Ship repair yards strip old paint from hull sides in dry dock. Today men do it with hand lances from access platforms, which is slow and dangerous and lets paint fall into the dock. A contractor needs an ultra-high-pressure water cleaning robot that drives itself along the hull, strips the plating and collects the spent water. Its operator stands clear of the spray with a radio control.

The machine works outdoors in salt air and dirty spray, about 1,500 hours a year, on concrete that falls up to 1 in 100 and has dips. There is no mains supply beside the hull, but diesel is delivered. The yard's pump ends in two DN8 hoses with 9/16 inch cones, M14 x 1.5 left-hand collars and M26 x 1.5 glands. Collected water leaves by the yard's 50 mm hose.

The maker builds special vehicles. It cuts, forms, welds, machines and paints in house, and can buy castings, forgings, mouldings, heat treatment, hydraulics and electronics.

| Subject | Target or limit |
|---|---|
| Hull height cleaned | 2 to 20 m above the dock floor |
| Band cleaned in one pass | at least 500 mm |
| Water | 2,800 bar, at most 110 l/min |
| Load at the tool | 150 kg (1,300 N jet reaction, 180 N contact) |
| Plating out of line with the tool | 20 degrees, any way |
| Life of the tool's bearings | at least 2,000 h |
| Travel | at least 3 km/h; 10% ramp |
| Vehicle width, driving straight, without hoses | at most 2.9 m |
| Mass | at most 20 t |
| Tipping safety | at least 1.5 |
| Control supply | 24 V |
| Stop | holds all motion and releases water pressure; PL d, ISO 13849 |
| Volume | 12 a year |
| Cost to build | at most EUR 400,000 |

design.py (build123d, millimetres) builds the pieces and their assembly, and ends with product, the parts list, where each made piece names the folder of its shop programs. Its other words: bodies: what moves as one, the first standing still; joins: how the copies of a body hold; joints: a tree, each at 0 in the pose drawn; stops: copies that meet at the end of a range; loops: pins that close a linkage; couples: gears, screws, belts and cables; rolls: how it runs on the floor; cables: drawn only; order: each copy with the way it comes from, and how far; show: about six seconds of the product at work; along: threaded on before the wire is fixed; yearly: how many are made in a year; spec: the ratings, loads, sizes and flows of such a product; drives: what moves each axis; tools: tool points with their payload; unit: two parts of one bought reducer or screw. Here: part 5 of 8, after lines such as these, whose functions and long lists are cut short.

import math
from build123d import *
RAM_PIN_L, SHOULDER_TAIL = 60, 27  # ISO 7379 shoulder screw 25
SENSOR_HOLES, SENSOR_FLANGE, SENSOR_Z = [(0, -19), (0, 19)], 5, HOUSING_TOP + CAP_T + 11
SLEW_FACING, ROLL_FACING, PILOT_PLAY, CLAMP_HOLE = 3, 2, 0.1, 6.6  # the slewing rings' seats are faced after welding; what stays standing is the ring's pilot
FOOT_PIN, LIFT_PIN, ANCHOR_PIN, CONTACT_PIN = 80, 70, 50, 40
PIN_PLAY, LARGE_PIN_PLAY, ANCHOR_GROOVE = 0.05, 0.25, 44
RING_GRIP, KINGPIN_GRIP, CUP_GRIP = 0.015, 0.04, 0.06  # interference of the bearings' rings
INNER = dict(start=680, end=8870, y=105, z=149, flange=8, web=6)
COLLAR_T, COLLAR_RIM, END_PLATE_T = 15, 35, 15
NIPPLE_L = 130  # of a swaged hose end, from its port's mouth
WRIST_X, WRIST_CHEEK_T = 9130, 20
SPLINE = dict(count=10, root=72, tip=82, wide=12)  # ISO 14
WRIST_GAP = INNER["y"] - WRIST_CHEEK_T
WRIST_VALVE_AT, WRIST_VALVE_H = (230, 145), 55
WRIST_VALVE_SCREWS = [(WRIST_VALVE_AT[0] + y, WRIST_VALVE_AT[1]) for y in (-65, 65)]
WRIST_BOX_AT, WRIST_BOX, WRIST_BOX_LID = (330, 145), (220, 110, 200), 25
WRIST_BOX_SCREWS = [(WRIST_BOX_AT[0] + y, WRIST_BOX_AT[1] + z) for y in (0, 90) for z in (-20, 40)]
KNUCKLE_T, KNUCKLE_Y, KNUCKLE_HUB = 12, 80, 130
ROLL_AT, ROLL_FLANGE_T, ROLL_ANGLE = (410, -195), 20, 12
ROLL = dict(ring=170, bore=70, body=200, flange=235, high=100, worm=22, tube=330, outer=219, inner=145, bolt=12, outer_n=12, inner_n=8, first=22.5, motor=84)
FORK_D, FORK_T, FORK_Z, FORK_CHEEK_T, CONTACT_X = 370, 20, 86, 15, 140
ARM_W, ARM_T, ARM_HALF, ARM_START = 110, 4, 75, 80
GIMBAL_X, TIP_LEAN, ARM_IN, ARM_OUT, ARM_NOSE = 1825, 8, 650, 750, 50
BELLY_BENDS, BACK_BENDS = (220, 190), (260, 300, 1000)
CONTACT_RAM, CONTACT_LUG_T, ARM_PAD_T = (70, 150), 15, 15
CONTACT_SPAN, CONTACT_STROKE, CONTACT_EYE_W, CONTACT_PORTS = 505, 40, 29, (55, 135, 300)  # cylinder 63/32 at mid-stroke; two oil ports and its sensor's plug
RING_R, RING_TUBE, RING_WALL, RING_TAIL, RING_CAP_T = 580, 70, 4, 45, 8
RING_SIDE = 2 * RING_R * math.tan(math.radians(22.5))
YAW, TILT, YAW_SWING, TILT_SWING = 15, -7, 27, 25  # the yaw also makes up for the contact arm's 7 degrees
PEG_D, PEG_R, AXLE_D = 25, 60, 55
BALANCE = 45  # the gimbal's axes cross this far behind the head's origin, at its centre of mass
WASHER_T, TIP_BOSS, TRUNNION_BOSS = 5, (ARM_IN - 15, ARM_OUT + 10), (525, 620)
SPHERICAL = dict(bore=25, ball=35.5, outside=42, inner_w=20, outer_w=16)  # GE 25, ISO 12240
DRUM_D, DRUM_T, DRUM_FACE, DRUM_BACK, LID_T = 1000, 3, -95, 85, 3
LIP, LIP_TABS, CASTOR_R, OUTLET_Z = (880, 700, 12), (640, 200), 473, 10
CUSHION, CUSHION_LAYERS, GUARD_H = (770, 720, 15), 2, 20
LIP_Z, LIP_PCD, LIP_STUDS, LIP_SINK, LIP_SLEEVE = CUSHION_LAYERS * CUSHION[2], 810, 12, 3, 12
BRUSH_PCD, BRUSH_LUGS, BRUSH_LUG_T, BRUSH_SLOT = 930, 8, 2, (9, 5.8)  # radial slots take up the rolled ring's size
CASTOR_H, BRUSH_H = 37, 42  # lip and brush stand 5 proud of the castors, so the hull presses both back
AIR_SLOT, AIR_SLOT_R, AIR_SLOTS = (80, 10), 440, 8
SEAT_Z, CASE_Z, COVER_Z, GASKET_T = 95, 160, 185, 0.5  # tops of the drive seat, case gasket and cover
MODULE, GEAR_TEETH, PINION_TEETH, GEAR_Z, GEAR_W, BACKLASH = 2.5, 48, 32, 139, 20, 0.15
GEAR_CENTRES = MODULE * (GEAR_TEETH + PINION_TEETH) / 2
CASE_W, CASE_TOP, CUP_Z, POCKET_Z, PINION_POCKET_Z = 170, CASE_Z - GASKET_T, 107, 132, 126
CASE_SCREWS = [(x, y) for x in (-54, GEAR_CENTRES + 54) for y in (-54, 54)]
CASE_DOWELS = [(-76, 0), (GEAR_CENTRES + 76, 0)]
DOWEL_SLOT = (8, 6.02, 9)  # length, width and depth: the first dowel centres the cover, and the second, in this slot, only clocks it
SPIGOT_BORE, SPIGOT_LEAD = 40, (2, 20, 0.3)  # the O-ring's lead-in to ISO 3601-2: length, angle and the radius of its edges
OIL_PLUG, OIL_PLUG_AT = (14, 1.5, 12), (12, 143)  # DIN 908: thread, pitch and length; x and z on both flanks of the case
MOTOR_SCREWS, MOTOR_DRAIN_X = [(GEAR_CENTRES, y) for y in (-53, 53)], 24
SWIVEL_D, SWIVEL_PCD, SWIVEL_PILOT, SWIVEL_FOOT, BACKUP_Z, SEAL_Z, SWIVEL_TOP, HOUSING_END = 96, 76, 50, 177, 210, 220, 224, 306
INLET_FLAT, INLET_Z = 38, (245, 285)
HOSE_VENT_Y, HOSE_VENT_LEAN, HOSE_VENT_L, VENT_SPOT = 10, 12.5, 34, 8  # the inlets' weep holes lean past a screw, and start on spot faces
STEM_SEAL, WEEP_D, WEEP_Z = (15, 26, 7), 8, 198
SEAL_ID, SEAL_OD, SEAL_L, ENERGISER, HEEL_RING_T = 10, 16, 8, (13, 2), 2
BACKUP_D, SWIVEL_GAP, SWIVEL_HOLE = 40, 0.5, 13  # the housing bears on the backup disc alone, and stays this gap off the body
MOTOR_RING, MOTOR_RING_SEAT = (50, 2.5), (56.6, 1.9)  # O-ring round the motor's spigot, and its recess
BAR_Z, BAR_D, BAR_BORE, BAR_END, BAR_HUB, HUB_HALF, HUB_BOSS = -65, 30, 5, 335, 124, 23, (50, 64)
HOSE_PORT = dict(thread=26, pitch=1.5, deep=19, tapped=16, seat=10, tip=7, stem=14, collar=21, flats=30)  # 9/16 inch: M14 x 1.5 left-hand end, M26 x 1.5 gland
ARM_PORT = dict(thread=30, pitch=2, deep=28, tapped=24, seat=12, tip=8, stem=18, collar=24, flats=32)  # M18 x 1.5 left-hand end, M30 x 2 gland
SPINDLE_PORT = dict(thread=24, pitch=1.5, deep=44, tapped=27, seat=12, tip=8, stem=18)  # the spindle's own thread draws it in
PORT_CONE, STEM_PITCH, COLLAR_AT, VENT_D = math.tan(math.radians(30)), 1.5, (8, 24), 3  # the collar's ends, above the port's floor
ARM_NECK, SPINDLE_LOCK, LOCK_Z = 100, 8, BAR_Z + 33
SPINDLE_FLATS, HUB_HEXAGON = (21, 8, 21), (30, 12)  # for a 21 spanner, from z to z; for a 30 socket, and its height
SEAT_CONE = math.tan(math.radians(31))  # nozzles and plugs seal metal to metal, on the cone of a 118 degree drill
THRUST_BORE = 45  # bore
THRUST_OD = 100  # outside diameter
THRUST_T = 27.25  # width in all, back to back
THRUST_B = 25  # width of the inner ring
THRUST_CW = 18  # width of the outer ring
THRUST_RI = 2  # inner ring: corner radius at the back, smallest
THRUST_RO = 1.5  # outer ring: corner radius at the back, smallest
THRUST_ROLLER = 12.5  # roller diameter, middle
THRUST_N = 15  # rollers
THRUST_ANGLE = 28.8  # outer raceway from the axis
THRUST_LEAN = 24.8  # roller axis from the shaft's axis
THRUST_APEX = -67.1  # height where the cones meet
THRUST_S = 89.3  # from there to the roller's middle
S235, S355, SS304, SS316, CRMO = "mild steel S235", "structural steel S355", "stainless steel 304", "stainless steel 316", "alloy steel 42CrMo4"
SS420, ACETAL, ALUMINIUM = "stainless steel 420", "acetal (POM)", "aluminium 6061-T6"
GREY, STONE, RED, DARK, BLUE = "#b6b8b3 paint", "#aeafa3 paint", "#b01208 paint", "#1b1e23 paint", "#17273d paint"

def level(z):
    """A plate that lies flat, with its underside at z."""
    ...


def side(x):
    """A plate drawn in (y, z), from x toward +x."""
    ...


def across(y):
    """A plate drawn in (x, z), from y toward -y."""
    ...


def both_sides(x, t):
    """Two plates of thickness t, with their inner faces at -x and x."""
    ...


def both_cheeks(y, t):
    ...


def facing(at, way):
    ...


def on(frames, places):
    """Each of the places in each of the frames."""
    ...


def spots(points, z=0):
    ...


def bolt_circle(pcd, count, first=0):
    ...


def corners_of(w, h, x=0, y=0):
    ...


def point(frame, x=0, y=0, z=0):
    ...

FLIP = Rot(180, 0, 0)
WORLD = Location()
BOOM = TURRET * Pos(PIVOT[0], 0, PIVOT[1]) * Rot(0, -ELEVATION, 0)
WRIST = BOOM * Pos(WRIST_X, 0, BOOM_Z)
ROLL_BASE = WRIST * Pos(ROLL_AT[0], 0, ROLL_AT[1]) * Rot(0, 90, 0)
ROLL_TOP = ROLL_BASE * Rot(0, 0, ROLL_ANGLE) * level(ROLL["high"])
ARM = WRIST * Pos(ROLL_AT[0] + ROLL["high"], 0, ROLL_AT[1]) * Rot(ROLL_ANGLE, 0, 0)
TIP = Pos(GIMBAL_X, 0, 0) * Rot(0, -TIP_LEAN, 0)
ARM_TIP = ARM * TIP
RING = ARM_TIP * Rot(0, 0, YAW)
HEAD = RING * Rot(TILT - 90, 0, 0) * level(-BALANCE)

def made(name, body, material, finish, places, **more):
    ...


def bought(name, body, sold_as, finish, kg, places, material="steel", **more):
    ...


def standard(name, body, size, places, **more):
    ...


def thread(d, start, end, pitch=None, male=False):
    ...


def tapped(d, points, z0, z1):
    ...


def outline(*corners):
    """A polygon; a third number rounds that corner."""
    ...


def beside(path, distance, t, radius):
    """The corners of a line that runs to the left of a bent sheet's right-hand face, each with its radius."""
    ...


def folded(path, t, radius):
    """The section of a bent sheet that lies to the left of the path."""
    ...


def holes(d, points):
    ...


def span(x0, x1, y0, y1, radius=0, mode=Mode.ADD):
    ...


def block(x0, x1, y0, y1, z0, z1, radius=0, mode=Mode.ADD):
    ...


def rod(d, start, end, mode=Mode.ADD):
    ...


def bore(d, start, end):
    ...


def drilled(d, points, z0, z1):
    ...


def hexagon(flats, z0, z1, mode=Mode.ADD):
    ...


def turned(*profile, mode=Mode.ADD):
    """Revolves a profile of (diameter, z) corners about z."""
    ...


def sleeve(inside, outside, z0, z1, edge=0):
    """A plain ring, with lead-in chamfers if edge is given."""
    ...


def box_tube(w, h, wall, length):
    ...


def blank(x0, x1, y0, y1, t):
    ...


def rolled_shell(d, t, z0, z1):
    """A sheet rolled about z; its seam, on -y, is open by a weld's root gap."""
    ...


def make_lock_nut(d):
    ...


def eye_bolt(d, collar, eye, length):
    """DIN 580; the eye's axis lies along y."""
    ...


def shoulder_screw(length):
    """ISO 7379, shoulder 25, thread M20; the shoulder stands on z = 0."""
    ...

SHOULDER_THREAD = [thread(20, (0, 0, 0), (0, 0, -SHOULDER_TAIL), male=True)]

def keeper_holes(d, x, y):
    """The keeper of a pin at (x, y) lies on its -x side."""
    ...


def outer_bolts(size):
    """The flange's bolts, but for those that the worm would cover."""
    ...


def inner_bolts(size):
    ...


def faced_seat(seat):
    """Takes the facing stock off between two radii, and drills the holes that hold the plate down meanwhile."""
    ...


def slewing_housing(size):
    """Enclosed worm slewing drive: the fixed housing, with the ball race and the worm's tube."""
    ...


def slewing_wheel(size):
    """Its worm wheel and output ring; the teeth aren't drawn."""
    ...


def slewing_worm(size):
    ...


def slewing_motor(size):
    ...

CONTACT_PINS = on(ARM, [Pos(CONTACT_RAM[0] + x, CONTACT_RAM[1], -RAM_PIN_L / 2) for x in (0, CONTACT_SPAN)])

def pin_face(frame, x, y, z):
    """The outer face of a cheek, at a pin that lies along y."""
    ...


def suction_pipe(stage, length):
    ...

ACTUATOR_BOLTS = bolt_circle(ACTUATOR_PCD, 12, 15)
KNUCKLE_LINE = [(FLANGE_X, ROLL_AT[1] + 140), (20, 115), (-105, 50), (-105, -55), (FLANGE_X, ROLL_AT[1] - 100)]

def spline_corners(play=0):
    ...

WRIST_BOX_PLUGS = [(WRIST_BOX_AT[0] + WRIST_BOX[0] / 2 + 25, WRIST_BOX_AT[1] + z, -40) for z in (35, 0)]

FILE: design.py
def make_wrist_box():
    """The boom's lead is plugged to the wrist's here. Its lid faces down, out of the spray."""
    (y, z), (wide, high, long) = WRIST_BOX_AT, WRIST_BOX
    low, seam = z - high / 2, z - high / 2 + WRIST_BOX_LID
    with BuildPart() as box:
        for start, end, inset in ((low, seam, 0), (seam, seam + 2, 2), (seam + 2, low + high, 0)):
            with BuildSketch(Plane.XZ.offset(-end)):
                span(y - wide / 2 + inset, y + wide / 2 - inset, inset - long, -inset, 10 - inset)
            extrude(amount=end - start)
        for u, v in corners_of(wide - 26, long - 26, y, -long / 2):
            rod(10, (u, low, v), (u, low - 4, v))  # the lid's captive screws
        for u, v, w in WRIST_BOX_PLUGS:
            rod(24, (y + wide / 2, v, w), (u, v, w))
        drilled(8, WRIST_BOX_SCREWS, 0, -14)
    return box.part


def knuckle_hub_blank():
    return sleeve(SPLINE["root"], KNUCKLE_HUB, 0.5 - WRIST_GAP, WRIST_GAP - 0.5, 1)


def make_knuckle_hub():
    with BuildPart() as hub:
        add(knuckle_hub_blank())
        extrude(outline(*spline_corners()), amount=WRIST_GAP, both=True, mode=Mode.SUBTRACT)
    return hub.part


def make_knuckle_side():
    with BuildPart() as plate:
        with BuildSketch():
            add(outline(KNUCKLE_LINE[0], *[(*p, 66) for p in KNUCKLE_LINE[1:-1]], KNUCKLE_LINE[-1]))
            holes(KNUCKLE_HUB + 0.4, [(0, 0)])
        extrude(amount=KNUCKLE_T)
    return plate.part


def make_knuckle_web():
    return blank(8, 330, KNUCKLE_T - KNUCKLE_Y, KNUCKLE_Y - KNUCKLE_T, 6)


ROLL_SEAT = dict(ring=(ROLL["bore"] - PILOT_PLAY, ROLL["flange"] + 5), z=ROLL_FLANGE_T, stock=ROLL_FACING, clamps=bolt_circle(120, 6))
FORK_SEAT = dict(ring=(ROLL["inner"] - 35 - PILOT_PLAY, FORK_D / 2 + 5), z=0, stock=-ROLL_FACING, clamps=bolt_circle(140, 6))


def roll_flange_blank():
    return sleeve(100, 2 * ROLL["flange"], 0, ROLL_FLANGE_T + ROLL_FACING)


def make_roll_flange():
    with BuildPart() as flange:
        add(roll_flange_blank())
        faced_seat(ROLL_SEAT)
        drilled(ROLL["bolt"], outer_bolts(ROLL), 0, ROLL_FLANGE_T)
    return flange.part


def make_roll_housing():
    return slewing_housing(ROLL)


def make_roll_wheel():
    return slewing_wheel(ROLL)


def make_roll_worm():
    return slewing_worm(ROLL)


def make_roll_motor():
    return slewing_motor(ROLL)


def knuckle_edge(start, toward, inward):
    run = Vector(toward[0] - start[0], 0, toward[1] - start[1]).normalized()
    return WRIST * Plane((start[0], 0, start[1]), run, run.cross(Vector(0, inward, 0))).location


PITCH_ACTUATOR = "helical rotary actuator 180 deg, 10.6 kNm at 240 bar, splined shaft, holding valve, encoder"
ROLL_DRIVE = "slewing drive 14 inch: ball ring, worm gearbox 85:1, 50 cm3 orbital motor, encoder"
ACTUATOR = pin_face(WRIST, 0, INNER["y"], 0)
made("Bearing cheek", "inner boom", S355, GREY, WRIST * both_cheeks(WRIST_GAP, WRIST_CHEEK_T)[0])
made("Actuator cheek", "inner boom", S355, GREY, WRIST * both_cheeks(WRIST_GAP, WRIST_CHEEK_T)[1])
bought("Wrist bush", "inner boom", "graphite-filled wrapped bronze bush 60 x 65 x 20", "bronze", 0.07, pin_face(WRIST, 0, -INNER["y"], 0), "phosphor bronze")
bought("Pitch case", "inner boom", PITCH_ACTUATOR, BLUE, 44, ACTUATOR)
bought("Pitch shaft", "knuckle", PITCH_ACTUATOR, "ground steel", 36, ACTUATOR)
standard("Actuator screw", "inner boom", "ISO4762 M12x40", on(ACTUATOR, spots(ACTUATOR_BOLTS, 22)))
bought("Wrist valve", "inner boom", "cartridge valve manifold, four ways, CAN, with two double-blocking poppet valves, shut without current, in the contact arm's lines, 24 V 3.5 A", DARK, 4.3, BOOM * side(INNER["end"] + END_PLATE_T), "aluminium")
standard("Wrist valve screw", "inner boom", "ISO4762 M8x65", on(BOOM * side(INNER["end"] + END_PLATE_T), spots(WRIST_VALVE_SCREWS, WRIST_VALVE_H)), material=SS316)
END_PLATE_BACK = BOOM * side(INNER["end"])
bought("Wrist box", "inner boom", "die-cast junction box 220 x 200 x 110 with terminals and two keyed sockets, 24 V, IP69", DARK, 2.6, END_PLATE_BACK, "aluminium",
       threads=[thread(8, (*at, 0), (*at, -14)) for at in WRIST_BOX_SCREWS])
standard("Wrist box screw", "inner boom", "ISO4762 M8x25", on(END_PLATE_BACK, spots(WRIST_BOX_SCREWS, END_PLATE_T)), material=SS316)
made("Knuckle hub", "knuckle", S355, GREY, WRIST * Rot(-90, 0, 0))
made("Knuckle side", "knuckle", S355, GREY, on(WRIST, both_cheeks(KNUCKLE_Y - KNUCKLE_T, KNUCKLE_T)))
made("Knuckle web", "knuckle", S355, GREY, [knuckle_edge(*KNUCKLE_LINE[:2], 1), knuckle_edge(*KNUCKLE_LINE[:-3:-1], -1)])
made("Roll flange", "knuckle", S355, BLUE, ROLL_BASE * level(-ROLL_FLANGE_T))
bought("Roll housing", "knuckle", ROLL_DRIVE, BLUE, 32, ROLL_BASE, "ductile iron")
bought("Roll wheel", "fork", ROLL_DRIVE, DARK, 24, ROLL_TOP * level(-ROLL["high"]), threads=tapped(12, inner_bolts(ROLL), ROLL["high"], ROLL["high"] - 24))
bought("Roll worm", "roll worm", ROLL_DRIVE, "ground steel", 2.5, ROLL_BASE)
bought("Roll motor", "knuckle", ROLL_DRIVE, DARK, 6, ROLL_BASE, "cast iron")
standard("Roll screw", "knuckle", "ISO4762 M12x50", on(ROLL_BASE, spots(outer_bolts(ROLL), 30)))


# ---------------------------------------------------------------- contact arm

ARM_BELLY = [(ARM_START, -ARM_HALF), (905, -ARM_HALF), *[tuple(point(TIP, x, 0, ARM_IN)[::2]) for x in (-620, ARM_NOSE)]]
ARM_BACK = [*[tuple(point(TIP, x, 0, ARM_OUT)[::2]) for x in (ARM_NOSE, -720)], (860, 190), (450, ARM_HALF), (ARM_START, ARM_HALF)]


def fork_base_blank():
    return sleeve(100, FORK_D, -ROLL_FACING, FORK_T)


def make_fork_base():
    with BuildPart() as base:
        add(fork_base_blank())
        faced_seat(FORK_SEAT)
        drilled(13.5, inner_bolts(ROLL), 0, FORK_T)
    return base.part


def make_fork_cheek():
    with BuildPart() as cheek:
        with BuildSketch():
            add(outline((FORK_T, -150), (130, -75, 60), (250, -65, 30), (250, 65, 30), (130, 75, 60), (FORK_T, 150)))
            holes(CONTACT_PIN, [(CONTACT_X, 0)])
            holes(10, keeper_holes(CONTACT_PIN, CONTACT_X, 0))
        extrude(amount=FORK_CHEEK_T)
    return cheek.part


def ram_lug(reach, foot):
    """One cheek of a clevis, whose eye, at the origin, stands reach off the face that it is welded to."""
    with BuildPart() as lug:
        with BuildSketch():
            add(outline((-reach, -foot), (26, -28, 22), (26, 28, 22), (-reach, foot)))
            holes(25, [(0, 0)])
        extrude(amount=CONTACT_LUG_T)
    return lug.part


def make_fork_lug():
    return ram_lug(CONTACT_RAM[0] - FORK_T, 28)


def make_arm_lug():
    return ram_lug(CONTACT_RAM[1] - ARM_W / 2 - ARM_PAD_T, 110)


def make_arm_pad():
    """Carries the clevis across the arm's thin side, to its belly and back."""
    x = CONTACT_RAM[0] + CONTACT_SPAN
    with BuildPart() as pad:
        extrude(outline((x - 125, 4 - ARM_HALF, 10), (x + 125, 4 - ARM_HALF, 10), (x + 125, 140, 10), (x - 125, ARM_HALF, 10)), amount=ARM_PAD_T)
    return pad.part


CONTACT_GLAND = 365


def make_contact_barrel():
    """Its rear pin lies along y, and the rod points to +x."""
    half = CONTACT_EYE_W / 2
    with BuildPart() as barrel:
        rod(73, (33, 0, 0), (CONTACT_GLAND, 0, 0))
        rod(50, (0, -half, 0), (0, half, 0))
        block(0, 34, -half, half, -18, 18)
        for x in CONTACT_PORTS:
            rod(22, (x, 0, 25), (x, 0, 47))
        bore(63, (55, 0, 0), (95 + CONTACT_STROKE, 0, 0))
        bore(32.1, (95, 0, 0), (CONTACT_GLAND, 0, 0))
        bore(25, (0, -half, 0), (0, half, 0))
    return barrel.part


def make_contact_rod():
    half, out = CONTACT_EYE_W / 2, CONTACT_STROKE / 2
    with BuildPart() as piston:
        rod(62.9, (55 + out, 0, 0), (95 + out, 0, 0))
        rod(32, (95 + out, 0, 0), (CONTACT_SPAN - 85, 0, 0))
        rod(27, (CONTACT_SPAN - 85, 0, 0), (CONTACT_SPAN, 0, 0))
        rod(50, (CONTACT_SPAN, -half, 0), (CONTACT_SPAN, half, 0))
        bore(25, (CONTACT_SPAN, -half, 0), (CONTACT_SPAN, half, 0))
    return piston.part


def make_arm_side():
    with BuildPart() as plate:
        extrude(outline(*beside(ARM_BELLY, 0, ARM_T, BELLY_BENDS), *beside(ARM_BACK, 0, ARM_T, BACK_BENDS)), amount=ARM_T)
    return plate.part


def stop_slot():
    """A stop peg runs from end to end of this slot."""
    with BuildSketch() as slot:
        SlotArc(Edge.make_circle(PEG_R, Plane.XY, 180 - YAW_SWING, 180 + YAW_SWING), PEG_D + 0.4)
    return slot.sketch


def arm_flange(path, bends, slotted=False):
    with BuildPart() as strip:
        extrude(Plane.XZ * folded(path, ARM_T, bends), amount=ARM_W / 2 - ARM_T, both=True)
        drilled(70.4, [(CONTACT_X, 0)], -ARM_HALF, ARM_HALF)
        bore(80.4, *[point(TIP, z=z) for z in TIP_BOSS])
        if slotted:
            extrude(TIP * level(ARM_IN) * stop_slot(), amount=2 * ARM_T, both=True, mode=Mode.SUBTRACT)
    return strip.part


def make_arm_belly():
    return arm_flange(ARM_BELLY, BELLY_BENDS, slotted=True)


def make_arm_back():
    return arm_flange(ARM_BACK, BACK_BENDS)


def make_arm_cap():
    return blank(-ARM_W / 2, ARM_W / 2, ARM_IN, ARM_OUT, ARM_T)


def make_arm_boss():
    return sleeve(44, 70, 0.5 - FORK_Z, FORK_Z - 0.5, 1)


def make_arm_bush():
    return sleeve(CONTACT_PIN, 44, -40, 0)


def make_tip_boss():
    return sleeve(AXLE_D + 5, 80, *TIP_BOSS, 1)


def make_tip_bush():
    return sleeve(AXLE_D, AXLE_D + 5, -40, 0)


CLEVIS = [level(-RAM_PIN_L / 2), level(RAM_PIN_L / 2 - CONTACT_LUG_T)]
CONTACT = ARM * Pos(*CONTACT_RAM, 0) * Rot(-90, 0, 0)
CONTACT_CYLINDER = "low-friction hydraulic cylinder 63/32 x 40 with stroke sensor and a load cell in its base, eye ends for 25 mm pins, 250 bar"
made("Fork base", "fork", S355, STONE, ROLL_TOP)
standard("Fork screw", "fork", "ISO4762 M12x40", on(ROLL_TOP, spots(inner_bolts(ROLL), FORK_T)))
made("Fork cheek", "fork", S355, STONE, on(ARM, [level(-FORK_Z - FORK_CHEEK_T), level(FORK_Z)]))
made("Fork lug", "fork", S355, STONE, on(ARM * Pos(*CONTACT_RAM), CLEVIS))
made("Arm lug", "arm", S355, GREY, on(ARM * Pos(CONTACT_RAM[0] + CONTACT_SPAN, CONTACT_RAM[1]) * Rot(0, 0, 90), CLEVIS))
made("Arm pad", "arm", S355, GREY, ARM * across(ARM_W / 2 + ARM_PAD_T))
bought("Contact barrel", "contact barrel", CONTACT_CYLINDER, BLUE, 5.5, CONTACT)
bought("Contact rod", "contact rod", CONTACT_CYLINDER, "chrome", 3.2, CONTACT)
standard("Clevis nut", ["fork", "arm"], "ISO7040 M20", on(CONTACT_PINS, FLIP))
made("Arm side", "arm", S355, GREY, on(ARM, both_cheeks(ARM_W / 2 - ARM_T, ARM_T)))
made("Arm belly", "arm", S355, GREY, ARM)
made("Arm back", "arm", S355, GREY, ARM)
made("Arm cap", "arm", S355, GREY, ARM_TIP * side(ARM_NOSE))
made("Arm boss", "arm", S355, GREY, ARM * Pos(CONTACT_X, 0, 0))
bought("Arm bush", "arm", "graphite-filled wrapped bronze bush 40 x 44 x 40", "bronze", 0.08, on(ARM * Pos(CONTACT_X, 0, 0), [turn * level(FORK_Z - 0.5) for turn in (FLIP, WORLD)]), "phosphor bronze")
made("Tip boss", "arm", S355, GREY, ARM_TIP)
bought("Tip bush", "arm", "graphite-filled wrapped bronze bush 55 x 60 x 40", "bronze", 0.12, on(ARM_TIP, [level(TIP_BOSS[0]) * FLIP, level(TIP_BOSS[1])]), "phosphor bronze")


# ---------------------------------------------------------------- gimbal: half an octagon of mitred tube, TIG-welded

RING_OUT, RING_IN = RING_R + RING_TUBE / 2, RING_R - RING_TUBE / 2
END_PLAY = 0.2  # at each of the axle's thrust washers


def ring_segment(end=None):
    """A length along x with its outer face toward +z, mitred at -x, and at +x too unless it ends square there."""
    half, lean = RING_SIDE / 2, RING_TUBE * math.tan(math.radians(22.5))
    far = [(end, -RING_TUBE), (end, RING_TUBE)] if end else [(half - lean, -RING_TUBE), (half + lean, RING_TUBE)]
    with BuildPart() as tube:
        with Locations(side(-RING_SIDE)):
            add(box_tube(RING_TUBE, RING_TUBE, RING_WALL, 2 * RING_SIDE))
        extrude(Plane.XZ * outline((-half - lean, RING_TUBE), (lean - half, -RING_TUBE), *far), amount=RING_TUBE, both=True, mode=Mode.INTERSECT)
    return tube.part


def pivot_segment(end=None):
    with BuildPart() as tube:
        add(ring_segment(end))
        drilled(50, [(0, 0)], -RING_TUBE, RING_TUBE)
        drilled(10, [(-PEG_R, 0)], 0, -RING_TUBE if end else RING_TUBE)
    return tube.part


def make_ring_middle():
    return pivot_segment()


def make_ring_diagonal():
    return ring_segment()


def make_ring_end():
    return pivot_segment(RING_TAIL)


def make_ring_cap():
    with BuildPart() as cap:
        with BuildSketch():
            RectangleRounded(RING_TUBE, RING_TUBE, 2 * RING_WALL)
            holes(4, bolt_circle(2 * SENSOR_HOLES[1][1], 4, 45))  # two take the inclinometer; the others vent the tube
        extrude(amount=RING_CAP_T)
    return cap.part


def make_stop_peg():
    with BuildPart() as peg:
        turned((0, -RING_WALL), (9, -RING_WALL), (9.8, 0.4 - RING_WALL), (9.8, 0), (PEG_D, 0), (PEG_D, 40), (PEG_D - 2, 41), (0, 41))
    return peg.part


AXLE_COLLAR, AXLE_TOP = TIP_BOSS[0] - WASHER_T - END_PLAY, TIP_BOSS[1] + WASHER_T + END_PLAY


def make_ring_axle():
    d = AXLE_D - PIN_PLAY
    with BuildPart() as axle:
        turned((0, RING_IN - 4), (47.8, RING_IN - 4), (49.8, RING_IN - 3), (49.8, RING_OUT), (80, RING_OUT), (80, AXLE_COLLAR), (d, AXLE_COLLAR), (d, AXLE_TOP - 1), (d - 2, AXLE_TOP), (0, AXLE_TOP))
        drilled(16, [(0, 0)], AXLE_TOP, AXLE_TOP - 30)
        drilled(14, [(0, 0)], AXLE_TOP, AXLE_TOP - 38)
    return axle.part


def make_axle_washer():
    return sleeve(AXLE_D + 0.5, 80, 0, WASHER_T)


def make_axle_cap():
    return sleeve(17, 80, 0, 10)


TRUNNION_PAD_T = 20
PAD_FACE = DRUM_D / 2 + TRUNNION_PAD_T
BALL_AT = PAD_FACE + WASHER_T + SPHERICAL["inner_w"] / 2


def make_trunnion_boss():
    """Holds a spherical bearing, so the two welded sides of the ring and of the drum needn't be in line."""
    (near, far), seat, shoulder = TRUNNION_BOSS, SPHERICAL["outside"] - RING_GRIP, BALL_AT + SPHERICAL["outer_w"] / 2
    with BuildPart() as boss:
        turned((seat + 1, near), (58, near), (60, near + 1), (60, RING_IN), (49.8, RING_IN), (49.8, far - 1), (47.8, far), (39, far), (39, shoulder), (seat, shoulder), (seat, near + 0.5))
    return boss.part


def make_trunnion_race():
    with BuildPart() as race:
        Cylinder(SPHERICAL["outside"] / 2, SPHERICAL["outer_w"])
        Sphere(SPHERICAL["ball"] / 2 + 0.04, mode=Mode.SUBTRACT)
    return race.part


def make_trunnion_ball():
    with BuildPart() as ball:
        Sphere(SPHERICAL["ball"] / 2)
        Cylinder(SPHERICAL["outside"] / 2, SPHERICAL["inner_w"], mode=Mode.INTERSECT)
        Cylinder(SPHERICAL["bore"] / 2, SPHERICAL["inner_w"], mode=Mode.SUBTRACT)
    return ball.part


def make_trunnion_washer():
    return sleeve(25.2, 34, 0, WASHER_T)


def make_trunnion_screw():
    return shoulder_screw(SPHERICAL["inner_w"] + 2 * WASHER_T)


def make_trunnion_pad():
    """A stop peg swings between its two horns."""
    flank = lambda r, s: point(Rot(0, 0, 180 + s * TILT_SWING), r, s * (PEG_D / 2 + 0.2))[:2]
    with BuildPart() as pad:
        with BuildSketch():
            add(outline((40, -35, 20), (40, 35, 20), (-70, 70, 12), (-70, -70, 12)))
            add(outline(flank(45, -1), flank(100, -1), flank(100, 1), flank(45, 1)), mode=Mode.SUBTRACT)
            holes(20, [(0, 0)])
        extrude(amount=TRUNNION_PAD_T)
    return pad.part


RING_HALVES = on(RING, [WORLD, Rot(0, 0, 180)])
TRUNNIONS = on(RING_HALVES, Rot(0, 90, 0))
made("Ring middle", "ring", SS304, SS304, RING * level(RING_R))
made("Ring diagonal", "ring", SS304, SS304, on(RING_HALVES, Rot(0, 45, 0) * level(RING_R)))
made("Ring end", "ring", SS304, SS304, on(TRUNNIONS, level(RING_R)))
made("Ring cap", "ring", SS304, SS304, on(TRUNNIONS, level(RING_R) * side(RING_TAIL)))
made("Stop peg", "ring", SS304, SS304, [RING * Pos(-PEG_R, 0, RING_OUT)] + on(TRUNNIONS, Pos(-PEG_R, 0, RING_IN) * FLIP))
made("Ring axle", "ring", SS304, SS304, RING)
made("Axle washer", "ring", ACETAL, "black plastic", on(RING, [level(AXLE_COLLAR), level(AXLE_TOP - WASHER_T)]))
made("Axle cap", "ring", SS304, SS304, RING * level(AXLE_TOP))
standard("Axle bolt", "ring", "ISO4017 M16x35", RING * level(AXLE_TOP + 10), material=SS316)
made("Trunnion boss", "ring", SS304, SS304, TRUNNIONS)
TRUNNION_BEARING = "spherical plain bearing GE 25, 25 x 42 x 20, stainless, PTFE-lined"
bought("Trunnion race", "ring", TRUNNION_BEARING, "ground steel", 0.06, on(TRUNNIONS, level(BALL_AT)), SS420)
bought("Trunnion ball", "head", TRUNNION_BEARING, "ground steel", 0.06, on(TRUNNIONS, level(BALL_AT)), SS420)
made("Trunnion washer", "head", SS304, SS304, on(TRUNNIONS, [level(PAD_FACE), level(BALL_AT + SPHERICAL["inner_w"] / 2)]))
bought("Trunnion screw", "head", "shoulder screw 25 x 30, M20, ISO 7379, A4", SS316, 0.3, on(TRUNNIONS, level(PAD_FACE)), SS316, threads=SHOULDER_THREAD)
made("Trunnion pad", "head", SS304, SS304, on(HEAD * level(BALANCE), both_sides(DRUM_D / 2, TRUNNION_PAD_T)))


# ---------------------------------------------------------------- blasting head

DRUM_IN = DRUM_D - 2 * DRUM_T - 0.4
CASTORS = bolt_circle(2 * CASTOR_R, 4, 45)
LIP_SCREWS, BRUSH_SCREWS = bolt_circle(LIP_PCD, LIP_STUDS, 180 / LIP_STUDS), bolt_circle(BRUSH_PCD, BRUSH_LUGS, 180 / BRUSH_LUGS)


def make_shroud_drum():
    with BuildPart() as drum:
        add(rolled_shell(DRUM_D, DRUM_T, DRUM_FACE, DRUM_BACK))
        bore(89, (0, DRUM_D / 2 - 20, OUTLET_Z), (0, DRUM_D / 2, OUTLET_Z))
        bore(24, (-DRUM_D / 2, 0, BALANCE), (DRUM_D / 2, 0, BALANCE))  # room for the trunnion screws' tips
    return drum.part


def make_shroud_lid():
    """Its slots let in the air that carries the spent water away; at the blower's 900 m3/h they leave 25 mbar of vacuum in the shroud."""
    with BuildPart() as lid:
        with BuildSketch():
            Circle(DRUM_IN / 2)
            holes(50, [(0, 0)])
            holes(10, CASE_SCREWS)
            with PolarLocations(AIR_SLOT_R, AIR_SLOTS, 180 / AIR_SLOTS):
                SlotOverall(*AIR_SLOT, rotation=90, mode=Mode.SUBTRACT)
        extrude(amount=LID_T)
    return lid.part


def make_shroud_face():
    with BuildPart() as face:
        with BuildSketch():
            Circle(DRUM_IN / 2)
            holes(CUSHION[1] + 0.2, [(0, 0)])
            holes(8.5, CASTORS)
            holes(LIP_SLEEVE + 0.5, LIP_SCREWS)
            holes(5, BRUSH_SCREWS)
        extrude(amount=LID_T)
    return face.part


def make_splash_guard():
    """The blast chamber's wall up to the lip: it keeps water and paint chips off the cushion."""
    return rolled_shell(CUSHION[1], DRUM_T, -LID_T, GUARD_H)


def make_lid_rib():
    """Four of them keep the lid's natural frequency above the spray bar's top speed"""
    wall = DRUM_D / 2 - DRUM_T
    with BuildPart() as rib:
        extrude(outline((30, 0), (30, -60, 8), (200, -60), (wall, -25), (wall, 0)), amount=4)
    return rib.part


def make_suction_outlet():
    return suction_pipe(2, 100)


def lip_blank():
    (outside, inside, t), (apart, wide) = LIP, LIP_TABS
    with BuildPart() as lip:
        with BuildSketch():
            Circle(outside / 2)
            holes(inside, [(0, 0)])
            with PolarLocations(inside / 2, 2):
                RectangleRounded(inside - apart, wide, 10)
        extrude(amount=t)
    return lip.part


def make_sealing_lip():
    """Wear rubber. It floats on sleeves that slide in the shroud's face, and comes off with their screws."""
    with BuildPart() as lip:
        add(lip_blank())
        with Locations(*spots(LIP_SCREWS, LIP[2])):
            CounterSinkHole(4.25, 8.96 + LIP_SINK, counter_sink_angle=90)
    return lip.part


def make_lip_sleeve():
    with BuildPart() as spacer:
        turned((8.4, -LID_T), (LIP_SLEEVE, -LID_T), (LIP_SLEEVE, LIP_Z - 2), (24, LIP_Z - 2), (24, LIP_Z), (8.4, LIP_Z))
    return spacer.part


def make_lip_nut():
    with BuildPart() as nut:
        add(make_lock_nut(8))
        turned((8, 0), (17.9, 0), (17.9, 1.2), (8, 3))
    return nut.part


def make_lip_cushion():
    """Soft closed-cell sponge: it presses the lip on the hull, and lets it follow seams and curved plate."""
    return sleeve(CUSHION[1], CUSHION[0], 0, CUSHION[2])


def make_brush_ring():
    with BuildPart() as brush:
        add(sleeve(LIP[0] + 2, LIP[0] + 18, 0, BRUSH_H))
        with BuildSketch():
            with PolarLocations(BRUSH_PCD / 2 - 5, BRUSH_LUGS, 180 / BRUSH_LUGS):
                RectangleRounded(30, 24, 3)
            with PolarLocations(BRUSH_PCD / 2, BRUSH_LUGS, 180 / BRUSH_LUGS):
                SlotOverall(*BRUSH_SLOT, mode=Mode.SUBTRACT)
        extrude(amount=BRUSH_LUG_T)
    return brush.part


def make_ball_castor():
    with BuildPart() as castor:
        turned((0, -25), (8, -25), (8, 0), (45, 0), (45, 27, 8), (0, 27))
        with Locations((0, 0, CASTOR_H - 15)):
            Sphere(15)
    return castor.part


def case_outline(grow=0):
    with Locations((GEAR_CENTRES / 2, 0)):
        SlotCenterToCenter(GEAR_CENTRES, CASE_W + grow)


def make_drive_seat():
    with BuildPart() as seat:
        with BuildSketch():
            case_outline(30)
            holes(32, [(0, 0)])
            holes(8, CASE_SCREWS)
        extrude(amount=SEAT_Z - DRUM_BACK)
    return seat.part


# Round pockets: centre, diameter and the height of the floor
CASE_POCKETS = [((0, 0), 131, POCKET_Z), ((GEAR_CENTRES, 0), 91, PINION_POCKET_Z), ((0, 0), THRUST_OD - CUP_GRIP, CUP_Z), ((0, 0), 79, CUP_Z - 4), ((0, 0), 40, SEAT_Z)]
COVER_POCKETS = [((0, 0), 52.02, CASE_Z + 16), ((0, 0), SPIGOT_BORE, COVER_Z), ((GEAR_CENTRES, 0), 50, COVER_Z)]
SWIVEL_SCREWS = bolt_circle(SWIVEL_PCD, 4, 45)
OIL_PLUGS = [facing((OIL_PLUG_AT[0], s * CASE_W / 2, OIL_PLUG_AT[1]), (0, s, 0)) for s in (-1, 1)]


def make_gear_case():
    """Gears and bearings run in 0.15 l of oil; with the arm upright it stands level with the two plugs."""
    size, pitch, length = OIL_PLUG
    with BuildPart() as case:
        with BuildSketch(Plane.XY.offset(SEAT_Z)):
            case_outline()
        extrude(amount=CASE_TOP - SEAT_Z)
        for at, d, floor in CASE_POCKETS:
            drilled(d, [at], CASE_TOP, floor)
        drilled(9, CASE_SCREWS, SEAT_Z, CASE_TOP)
        drilled(6, CASE_DOWELS, CASE_TOP, CASE_TOP - 10)
        for mouth in OIL_PLUGS:
            bore(size, point(mouth), point(mouth, z=-length - 3))
            bore(size - pitch, point(mouth), point(mouth, z=-30))
    return case.part


def make_case_gasket():
    """Oil-proof gasket paper."""
    with BuildPart() as gasket:
        with BuildSketch():
            case_outline()
            for at, d, _ in CASE_POCKETS[:2]:
                holes(d, [at])
            holes(9, CASE_SCREWS)
            holes(6.5, CASE_DOWELS)
        extrude(amount=GASKET_T)
    return gasket.part


def make_oil_plug():
    size, _, length = OIL_PLUG
    with BuildPart() as plug:
        turned((0, -length), (size, -length), (size, 0), (19, 0), (19, 3), (0, 3))
        hexagon(6, -4, 3, Mode.SUBTRACT)
    return plug.part


def make_vent_plug():
    size, _, length = OIL_PLUG
    with BuildPart() as plug:
        turned((0, -length), (size, -length), (size, 0), (19, 0), (19, 3), (16, 3), (16, 18, 3), (0, 18))
        hexagon(17, 3, 9)
    return plug.part


def make_gear_cover():
    lead, angle, edge = SPIGOT_LEAD
    mouth = SPIGOT_BORE + 2 * lead * math.tan(math.radians(angle))
    with BuildPart() as cover:
        with BuildSketch(Plane.XY.offset(CASE_Z)):
            case_outline()
            holes(9, CASE_SCREWS)
            holes(6, CASE_DOWELS[:1])
            holes(10, MOTOR_SCREWS)
            holes(12, SWIVEL_SCREWS)
        extrude(amount=COVER_Z - CASE_Z)
        for at, d, floor in COVER_POCKETS:
            drilled(d, [at], CASE_Z, floor)
        drilled(MOTOR_RING_SEAT[0], [(GEAR_CENTRES, 0)], COVER_Z, COVER_Z - MOTOR_RING_SEAT[1])
        turned((0, COVER_Z - 2 * lead), (SPIGOT_BORE, COVER_Z - 2 * lead), (SPIGOT_BORE, COVER_Z - lead, edge), (mouth, COVER_Z), (0, COVER_Z), mode=Mode.SUBTRACT)
        fillet(cover.edges().sort_by_distance((0, mouth / 2, COVER_Z))[0], edge)
        with BuildSketch(Plane.XY.offset(CASE_Z)):
            with Locations(CASE_DOWELS[1]):
                SlotOverall(*DOWEL_SLOT[:2])
        extrude(amount=DOWEL_SLOT[2], mode=Mode.SUBTRACT)
    return cover.part


SPINDLE_D, THRUST_SEAT, SPINDLE_COLLAR = 25 + RING_GRIP, THRUST_BORE + RING_GRIP, 56
SPINDLE_MOUTH = BAR_Z + HUB_BOSS[1]
SPINDLE_THREAD, SPINDLE_SHOULDER, SPINDLE_NECK, SPINDLE_TOP = SPINDLE_MOUTH - 24, SPINDLE_MOUTH + 6, CASE_Z + 15, SEAL_Z + 12
GEAR_KEY = (8, 18, 8.5, 15.8)  # DIN 6885: width, length, floor of the seat and of the keyway from the axis
PINION_KEY = (6, 11.8)


def on_cone(port, d):
    """The height, from the port's mouth, at which its cone has this diameter."""
    return (d - port["seat"]) / 2 / PORT_CONE - port["deep"]


def cone_port(port):
    """Thread, floor and seat, as a tool that reaches down from z = 0."""
    size, drill, tapped_to, deep = port["thread"], port["thread"] - port["pitch"], port["tapped"], port["deep"]
    with BuildPart() as hole:
        turned((0, 0), (size, 0), (size, -tapped_to), (drill, -tapped_to), (drill, -deep), (port["seat"], -deep), (BAR_BORE, on_cone(port, BAR_BORE)), (0, on_cone(port, BAR_BORE)))
    return hole.part


def coned_end(port, mouth=0):
    """The corners of the end that seats in the port, from its bore outward."""
    tip, stem = port["tip"], port["stem"]
    return [(BAR_BORE, mouth + on_cone(port, tip)), (tip, mouth + on_cone(port, tip)), (stem, mouth + on_cone(port, stem))]


def port_collar(port):
    return sleeve(port["stem"], port["collar"], *[z - port["deep"] for z in COLLAR_AT])


def port_gland(port):
    nose, shoulder = 3 - port["tapped"], COLLAR_AT[1] - port["deep"]
    with BuildPart() as gland:
        hexagon(port["flats"], 6, 18)
        rod(port["thread"], (0, 0, nose), (0, 0, 6))
        bore(port["collar"] + 0.3, (0, 0, nose), (0, 0, shoulder))
        bore(port["stem"] + 0.3, (0, 0, shoulder), (0, 0, 18))
    return gland.part


def collar_thread(port, mouth=0, male=False):
    near, far = [mouth + z - port["deep"] for z in COLLAR_AT]
    return [thread(port["stem"], (0, 0, far), (0, 0, mouth + on_cone(port, port["stem"]) if male else near), STEM_PITCH, male)]


def gland_thread(port):
    return [thread(port["thread"], (0, 0, 6), (0, 0, 3 - port["tapped"]), port["pitch"], True)]


def keyseat(z, length, width, floor):
    with BuildSketch(Plane.YZ.offset(floor)) as seat:
        with Locations((0, z)):
            SlotOverall(length, width, rotation=90)
    extrude(seat.sketch, amount=10, mode=Mode.SUBTRACT)


def make_spindle():
    """The step on its stem flings what passes the pressure seal out to the weep holes. A spanner holds it by its flats, between the hub and the lid's ribs."""
    collar_z, land, stem = CUP_Z + THRUST_T, SPINDLE_PORT["stem"], STEM_SEAL[0]
    flats, *flat_ends = SPINDLE_FLATS
    with BuildPart() as spindle:
        turned(*coned_end(SPINDLE_PORT, SPINDLE_MOUTH), (land, SPINDLE_THREAD), (21.5, SPINDLE_THREAD), (24, SPINDLE_THREAD + 1.25), (24, SPINDLE_SHOULDER - 4), (21.5, SPINDLE_SHOULDER - 4),
               (21.5, SPINDLE_SHOULDER), (24, SPINDLE_SHOULDER), (SPINDLE_D, SPINDLE_SHOULDER + 1.5), (SPINDLE_D, CUP_Z + 1), (THRUST_BORE - 2, CUP_Z + 1), (THRUST_SEAT, CUP_Z + 2),
               (THRUST_SEAT, collar_z), (SPINDLE_COLLAR, collar_z), (SPINDLE_COLLAR, GEAR_Z), (SPINDLE_D, GEAR_Z), (SPINDLE_D, SPINDLE_NECK - 0.5), (24, SPINDLE_NECK), (stem, SPINDLE_NECK),
               (stem, WEEP_Z - 3), (stem - 2, WEEP_Z), (SEAL_ID, WEEP_Z), (SEAL_ID, SPINDLE_TOP - 1.5), (SEAL_ID - 1, SPINDLE_TOP), (BAR_BORE, SPINDLE_TOP))
        keyseat(GEAR_Z + 11, GEAR_KEY[1], GEAR_KEY[0], GEAR_KEY[2])
        for x in (-flats, flats / 2):
            block(x, x + flats / 2, -flats, flats, *flat_ends, mode=Mode.SUBTRACT)
    return spindle.part


def make_gear_key():
    with BuildPart() as key:
        with BuildSketch():
            SlotOverall(GEAR_KEY[1], GEAR_KEY[0], rotation=90)
        extrude(amount=7)
    return key.part


def tooth_outline(teeth):
    """Involute teeth, 20 degrees; a tooth stands on +x."""
    pitch = MODULE * teeth / 2
    base, root, tip = pitch * math.cos(math.radians(20)), pitch - 1.25 * MODULE, pitch + MODULE
    involute = lambda r: math.tan(math.acos(min(base / r, 1))) - math.acos(min(base / r, 1))
    half = lambda r: (math.pi * MODULE / 2 - BACKLASH) / (2 * pitch) + involute(pitch) - involute(r)
    polar = lambda r, a: (r * math.cos(a), r * math.sin(a))
    with BuildSketch() as gear:
        with BuildLine():
            for k in range(teeth):
                a, b = 2 * math.pi * k / teeth, 2 * math.pi * (k + 1) / teeth
                ThreePointArc(*[polar(r, a - half(r)) for r in (root, pitch, tip)])
                Line(polar(tip, a - half(tip)), polar(tip, a + half(tip)))
                ThreePointArc(*[polar(r, a + half(r)) for r in (tip, pitch, root)])
                Line(polar(root, a + half(root)), polar(root, b - half(root)))
        make_face()
    return gear.sketch


def make_spindle_gear():
    with BuildPart() as gear:
        extrude(tooth_outline(GEAR_TEETH), amount=GEAR_W)
        rod(36, (0, 0, 0), (0, 0, CASE_Z - GEAR_Z))
        drilled(25, [(0, 0)], 0, CASE_Z - GEAR_Z)
        block(0, GEAR_KEY[3], -GEAR_KEY[0] / 2, GEAR_KEY[0] / 2, 0, CASE_Z - GEAR_Z, mode=Mode.SUBTRACT)
    return gear.part

def make_motor_pinion():
    with BuildPart() as pinion:
        extrude(tooth_outline(PINION_TEETH), amount=GEAR_W)
        drilled(18, [(0, 0)], 0, GEAR_W)
        block(0, PINION_KEY[1], -PINION_KEY[0] / 2, PINION_KEY[0] / 2, 0, GEAR_W, mode=Mode.SUBTRACT)
    return pinion.part


def make_pinion_washer():
    return sleeve(6.4, 24, -2, 0)


def make_spin_motor():
    with BuildPart() as motor:
        block(-40, 40, -66, 66, 0, 12, 24)
        block(-40, 40, -42, 42, 12, 115, 16)
        rod(49.95, (0, 0, 0), (0, 0, -8))
        for y in (-22, 22):
            rod(20, (0, y, 115), (0, y, 130))  # pressure and return
        rod(18, (MOTOR_DRAIN_X, 0, 115), (MOTOR_DRAIN_X, 0, 130))  # case drain
        bore(24.1, (0, 0, -8), (0, 0, 40))
        drilled(11, [(0, y) for _, y in MOTOR_SCREWS], 0, 12)
    return motor.part


def make_spin_shaft():
    with BuildPart() as shaft:
        turned((6, 0.2), (17.98, 0.2), (17.98, GEAR_W), (24, GEAR_W), (24, COVER_Z - GEAR_Z + 39.95), (0, COVER_Z - GEAR_Z + 39.95), (0, 18), (6, 18))
        block(6, PINION_KEY[1] - 0.3, 0.02 - PINION_KEY[0] / 2, PINION_KEY[0] / 2 - 0.02, 2, GEAR_W - 2)
    return shaft.part


def make_thrust_outer_ring():
    slope = math.tan(math.radians(THRUST_ANGLE))
    with BuildPart() as ring:
        Cylinder(THRUST_OD / 2, THRUST_CW, align=(Align.CENTER, Align.CENTER, Align.MIN))
        fillet(ring.edges().filter_by(GeomType.CIRCLE).sort_by(Axis.Z)[0], THRUST_RO)
        Cone(0.04 - THRUST_APEX * slope, 0.04 + (THRUST_CW - THRUST_APEX) * slope, THRUST_CW, align=(Align.CENTER, Align.CENTER, Align.MIN), mode=Mode.SUBTRACT)
    return ring.part


def make_thrust_inner_ring():
    half = math.radians(THRUST_ANGLE - THRUST_LEAN)  # the roller's own taper
    slope = math.tan(math.radians(THRUST_LEAN) - half)
    long = 0.68 * THRUST_B
    low, high = THRUST_T - 0.87 * THRUST_B, THRUST_T - 0.19 * THRUST_B  # the raceway lies between two ribs
    r_low, r_high = (low - THRUST_APEX) * slope + 0.05, (high - THRUST_APEX) * slope + 0.05
    cage = (THRUST_BORE + THRUST_OD) / 4 + 0.2 * THRUST_ROLLER
    flare = 0.41 * THRUST_B * math.tan(math.radians(THRUST_LEAN))
    with BuildPart() as ring:
        with Locations((0, 0, (low + high) / 2)):
            Cone(cage - flare, cage + flare, 0.82 * THRUST_B)
            Cone(cage - flare - 0.12 * THRUST_ROLLER, cage + flare - 0.12 * THRUST_ROLLER, 0.82 * THRUST_B, mode=Mode.SUBTRACT)
        with Locations(*[Rot(0, 0, 360 * k / THRUST_N) * Pos(0, 0, THRUST_APEX) * Rot(0, THRUST_LEAN, 0) * Pos(0, 0, THRUST_S) for k in range(THRUST_N)]):
            Cone((THRUST_S - long / 2) * math.tan(half), (THRUST_S + long / 2) * math.tan(half), long)
        with BuildSketch(Plane.XZ):
            Polygon((THRUST_BORE / 2, THRUST_T - THRUST_B), (r_low + 0.12 * THRUST_ROLLER, THRUST_T - THRUST_B), (r_low + 0.12 * THRUST_ROLLER, low), (r_low, low), (r_high, high),
                    (r_high + 0.35 * THRUST_ROLLER, high), (r_high + 0.35 * THRUST_ROLLER, THRUST_T), (THRUST_BORE / 2, THRUST_T), align=None)
        revolve(axis=Axis.Z)
        fillet(ring.edges().filter_by(GeomType.CIRCLE).group_by(Axis.Z)[-1].sort_by(SortBy.RADIUS)[0], THRUST_RI)
    return ring.part


def make_top_bearing_outer():
    return sleeve(33.7, 52, 0, 15)


def make_top_bearing_inner():
    return sleeve(25, 33.6, 0, 15)


def make_bearing_shim():
    """Chosen at assembly, to set the spindle's end play."""
    return sleeve(42, 52, 0, 1)


def lip_seal(shaft, outside, w, dust_lip=False):
    """Rotary shaft seal; its lip faces +z."""
    r, h = shaft / 2, (outside - shaft) / 2  # h is the room between shaft and housing
    ring = [(0.93, 0), (1, 0.1), (1, 0.9), (0.93, 1), (0.76, 1), (0.72, 0.95), (0.72, 0.28)]
    # the lip touches the shaft at 0.72 of the width: steep (45 deg) on the oil side, shallow (25 deg) on the air side
    lip = [(0.3, 0.28), (0.25, 0.42), (0.3, 0.56), (0.3, 0.76), (0.36, 0.8), (0.36, 0.88), (0.3, 0.95), (0.23, 0.95), (0, 0.72), (0.205, 0.28), (0.22, 0)]
    with BuildPart() as seal:
        with BuildSketch(Plane.XZ):
            with BuildLine():
                Polyline(*[(r + a * h, b * w) for a, b in ring], *[(r + a * w, b * w) for a, b in lip], close=True)
            make_face()
            with Locations((r + 0.34 * w, 0.66 * w)):
                Circle(0.07 * w)  # the garter spring, in its groove, a little to the air side of the edge
            if dust_lip:
                with BuildLine():
                    Polyline(*[(r + a * w, b * w) for a, b in [(0.25, 0.02), (0.25, 0.2), (0, 0.1), (0, 0.04)]], close=True)
                make_face()
        revolve(axis=Axis.Z)
    return seal.part


def make_shaft_seal():
    return lip_seal(25, 40, 7, dust_lip=True)


def make_stem_seal():
    return lip_seal(*STEM_SEAL)


STEM_SEAL_TOP, SPIGOT_RING, SPIGOT_RING_Z = SWIVEL_FOOT + 2 * STEM_SEAL[2], (36, 2.5), SWIVEL_FOOT + 4


def make_swivel_body():
    """Two lip seals, back to back, part the oil from a chamber that drains a worn pressure seal whichever way the head lies."""
    groove, seat = (SPIGOT_RING_Z - 1.65, SPIGOT_RING_Z + 1.65), STEM_SEAL[1]
    top, floor = SWIVEL_TOP - SWIVEL_GAP, SEAL_Z - SWIVEL_GAP
    with BuildPart() as body:
        turned((seat + 1, SWIVEL_FOOT), (39, SWIVEL_FOOT), (39.95, SWIVEL_FOOT + 0.5), (39.95, groove[0]), (SPIGOT_RING[0], groove[0]), (SPIGOT_RING[0], groove[1]), (39.95, groove[1]), (39.95, COVER_Z),
               (SWIVEL_D, COVER_Z), (SWIVEL_D, top - 1), (SWIVEL_D - 2, top), (SWIVEL_PILOT, top), (SWIVEL_PILOT, floor), (BACKUP_D, floor), (BACKUP_D, BACKUP_Z), (12, BACKUP_Z),
               (12, BACKUP_Z - 6), (22, BACKUP_Z - 6), (22, STEM_SEAL_TOP), (seat, STEM_SEAL_TOP), (seat, SWIVEL_FOOT + 0.5))
        drilled(SWIVEL_HOLE, SWIVEL_SCREWS, COVER_Z, SWIVEL_TOP)
        for x, y in bolt_circle(SWIVEL_D, 4):
            bore(WEEP_D, (x, y, WEEP_Z), (0, 0, WEEP_Z))
    return body.part


def make_backup_disc():
    """Its bore is left sharp on the seal's side, where a chamfer would let the seal extrude."""
    rim = BACKUP_D - 0.1
    with BuildPart() as disc:
        turned((10.65, BACKUP_Z), (rim - 0.6, BACKUP_Z), (rim, BACKUP_Z + 0.3), (rim, SEAL_Z - 0.3), (rim - 0.6, SEAL_Z), (10.05, SEAL_Z), (10.05, BACKUP_Z + 0.3))
    return disc.part


def make_heel_ring():
    return sleeve(SEAL_ID, SEAL_OD, 0, HEEL_RING_T)


def make_pressure_seal():
    """A hard plastic cup: its heel lies on an anti-extrusion ring, and an O-ring presses its lip on the spindle."""
    with BuildPart() as cup:
        turned((SEAL_ID, 0), (SEAL_OD, 0), (SEAL_OD, SEAL_L - 3), (ENERGISER[0], SEAL_L - 3), (ENERGISER[0], SEAL_L), (SEAL_ID, SEAL_L))
    return cup.part


HOSE_MOUTHS = [facing((-INLET_FLAT, 0, z), (-1, 0, 0)) for z in INLET_Z]
ARM_MOUTHS = [facing((x, y, BAR_Z), (x, y, 0)) for x, y in bolt_circle(BAR_HUB, 4)]
HOSE_VENTS = [Pos(HOSE_PORT["deep"] - INLET_FLAT - 2, HOSE_VENT_Y, z) * Rot(0, 0, -HOSE_VENT_LEAN) * facing((0, HOSE_VENT_L, 0), (0, 1, 0)) for z in INLET_Z]
ARM_VENT_R, SPINDLE_VENT_Z = BAR_HUB / 2 - ARM_PORT["deep"] + 2, BAR_Z + HUB_HALF + 5
WHIP_EYE_X = 25


def make_seal_housing():
    pilot, room = SWIVEL_PILOT - 0.03, SEAL_Z + HEEL_RING_T + SEAL_L
    with BuildPart() as housing:
        turned((SEAL_OD, SEAL_Z), (pilot - 1, SEAL_Z), (pilot, SEAL_Z + 0.5), (pilot, SWIVEL_TOP), (SWIVEL_D - 2, SWIVEL_TOP), (SWIVEL_D, SWIVEL_TOP + 1), (SWIVEL_D, HOUSING_END - 1),
               (SWIVEL_D - 2, HOUSING_END), (0, HOUSING_END), (0, SPINDLE_TOP + 3), (10.5, SPINDLE_TOP + 3), (10.5, room), (SEAL_OD, room))
        block(-SWIVEL_D, -INLET_FLAT, -SWIVEL_D, SWIVEL_D, SEAL_Z, HOUSING_END, mode=Mode.SUBTRACT)
        drilled(SWIVEL_HOLE, SWIVEL_SCREWS, SWIVEL_TOP, HOUSING_END)
        drilled(7, [(0, 0)], SPINDLE_TOP, INLET_Z[1] + 3)
        drilled(8, [(WHIP_EYE_X, 0)], HOUSING_END, HOUSING_END - 15)
        drilled(6.8, [(WHIP_EYE_X, 0)], HOUSING_END, HOUSING_END - 19)
        for mouth, vent, z in zip(HOSE_MOUTHS, HOSE_VENTS, INLET_Z):
            add(mouth * cone_port(HOSE_PORT), mode=Mode.SUBTRACT)
            bore(BAR_BORE, point(mouth), (0, 0, z))
            bore(VENT_SPOT, point(vent), point(vent, z=VENT_SPOT))
            bore(VENT_D, point(vent), point(vent, z=-HOSE_VENT_L))
    return housing.part


def make_hose_nipple():
    """The swaged end of a water hose; z = 0 is the port's mouth."""
    with BuildPart() as nipple:
        turned(*coned_end(HOSE_PORT), (HOSE_PORT["stem"], 45), (27, 48), (27, NIPPLE_L), (BAR_BORE, NIPPLE_L))
    return nipple.part


def make_hose_collar():
    return port_collar(HOSE_PORT)


def make_hose_gland():
    return port_gland(HOSE_PORT)


def make_whip_eye():
    return eye_bolt(8, 20, 20, 13)


def hub_profile():
    low, high, boss, top = BAR_Z - HUB_HALF, BAR_Z + HUB_HALF, HUB_BOSS[0], SPINDLE_MOUTH
    nose, tip = 1.2 * HUB_HEXAGON[0], low - HUB_HEXAGON[1]
    return [(0, tip), (nose, tip), (nose, low - 1), (boss, low - 1), (boss, low), (BAR_HUB - 4, low), (BAR_HUB, low + 2), (BAR_HUB, high - 2), (BAR_HUB - 4, high),
            (boss, high), (boss, top - 1), (boss - 2, top), (0, top)]


def make_bar_hub():
    low, boss, top = BAR_Z - HUB_HALF, HUB_BOSS[0], SPINDLE_MOUTH
    with BuildPart() as hub:
        turned(*hub_profile())
        with BuildSketch(Plane.XY.offset(low - 1)):
            Circle(boss / 2)
            RegularPolygon(HUB_HEXAGON[0] / 2, 6, major_radius=False, mode=Mode.SUBTRACT)
        extrude(amount=-HUB_HEXAGON[1], mode=Mode.SUBTRACT)
        add(level(top) * cone_port(SPINDLE_PORT), mode=Mode.SUBTRACT)
        drilled(BAR_BORE + 2.5, [(0, 0)], top, BAR_Z - 5)
        for mouth in ARM_MOUTHS:
            add(mouth * cone_port(ARM_PORT), mode=Mode.SUBTRACT)
            bore(BAR_BORE, point(mouth), (0, 0, BAR_Z))
        drilled(VENT_D, bolt_circle(2 * ARM_VENT_R, 4), low, BAR_Z)
        bore(VENT_D, (-boss / 2, 0, SPINDLE_VENT_Z), (0, 0, SPINDLE_VENT_Z))
        bore(SPINDLE_LOCK, (boss / 2, 0, LOCK_Z), (0, 0, LOCK_Z))
    return hub.part


def make_arm_collar():
    return port_collar(ARM_PORT)


def make_arm_gland():
    return port_gland(ARM_PORT)


def cone_seat(size, drill, passage, tapped_to, drilled_to):
    """The tapped hole of a nozzle or plug, as a tool that reaches down from z = 0."""
    floor = drilled_to + SEAT_CONE * (drill - passage) / 2
    with BuildPart() as hole:
        turned((0, 0), (size, 0), (size, -tapped_to), (drill, -tapped_to), (drill, -drilled_to), (passage, -floor), (0, -floor))
    return hole.part


def coned_stem(seat, thread_l):
    """A thread with a nose that lands on the seat while the hexagon is still 1 mm clear."""
    size, drill, passage, _, drilled_to = seat
    nose = drill - 0.6
    depth = lambda d: -drilled_to - SEAT_CONE * (drill - d) / 2
    turned((0, 1), (size, 1), (size, -thread_l), (nose, -thread_l), (nose, depth(nose)), (passage, depth(passage)), (0, depth(passage)))


ARM_RELIEF = (BAR_HUB / 2 + 1, BAR_HUB / 2 + 7)
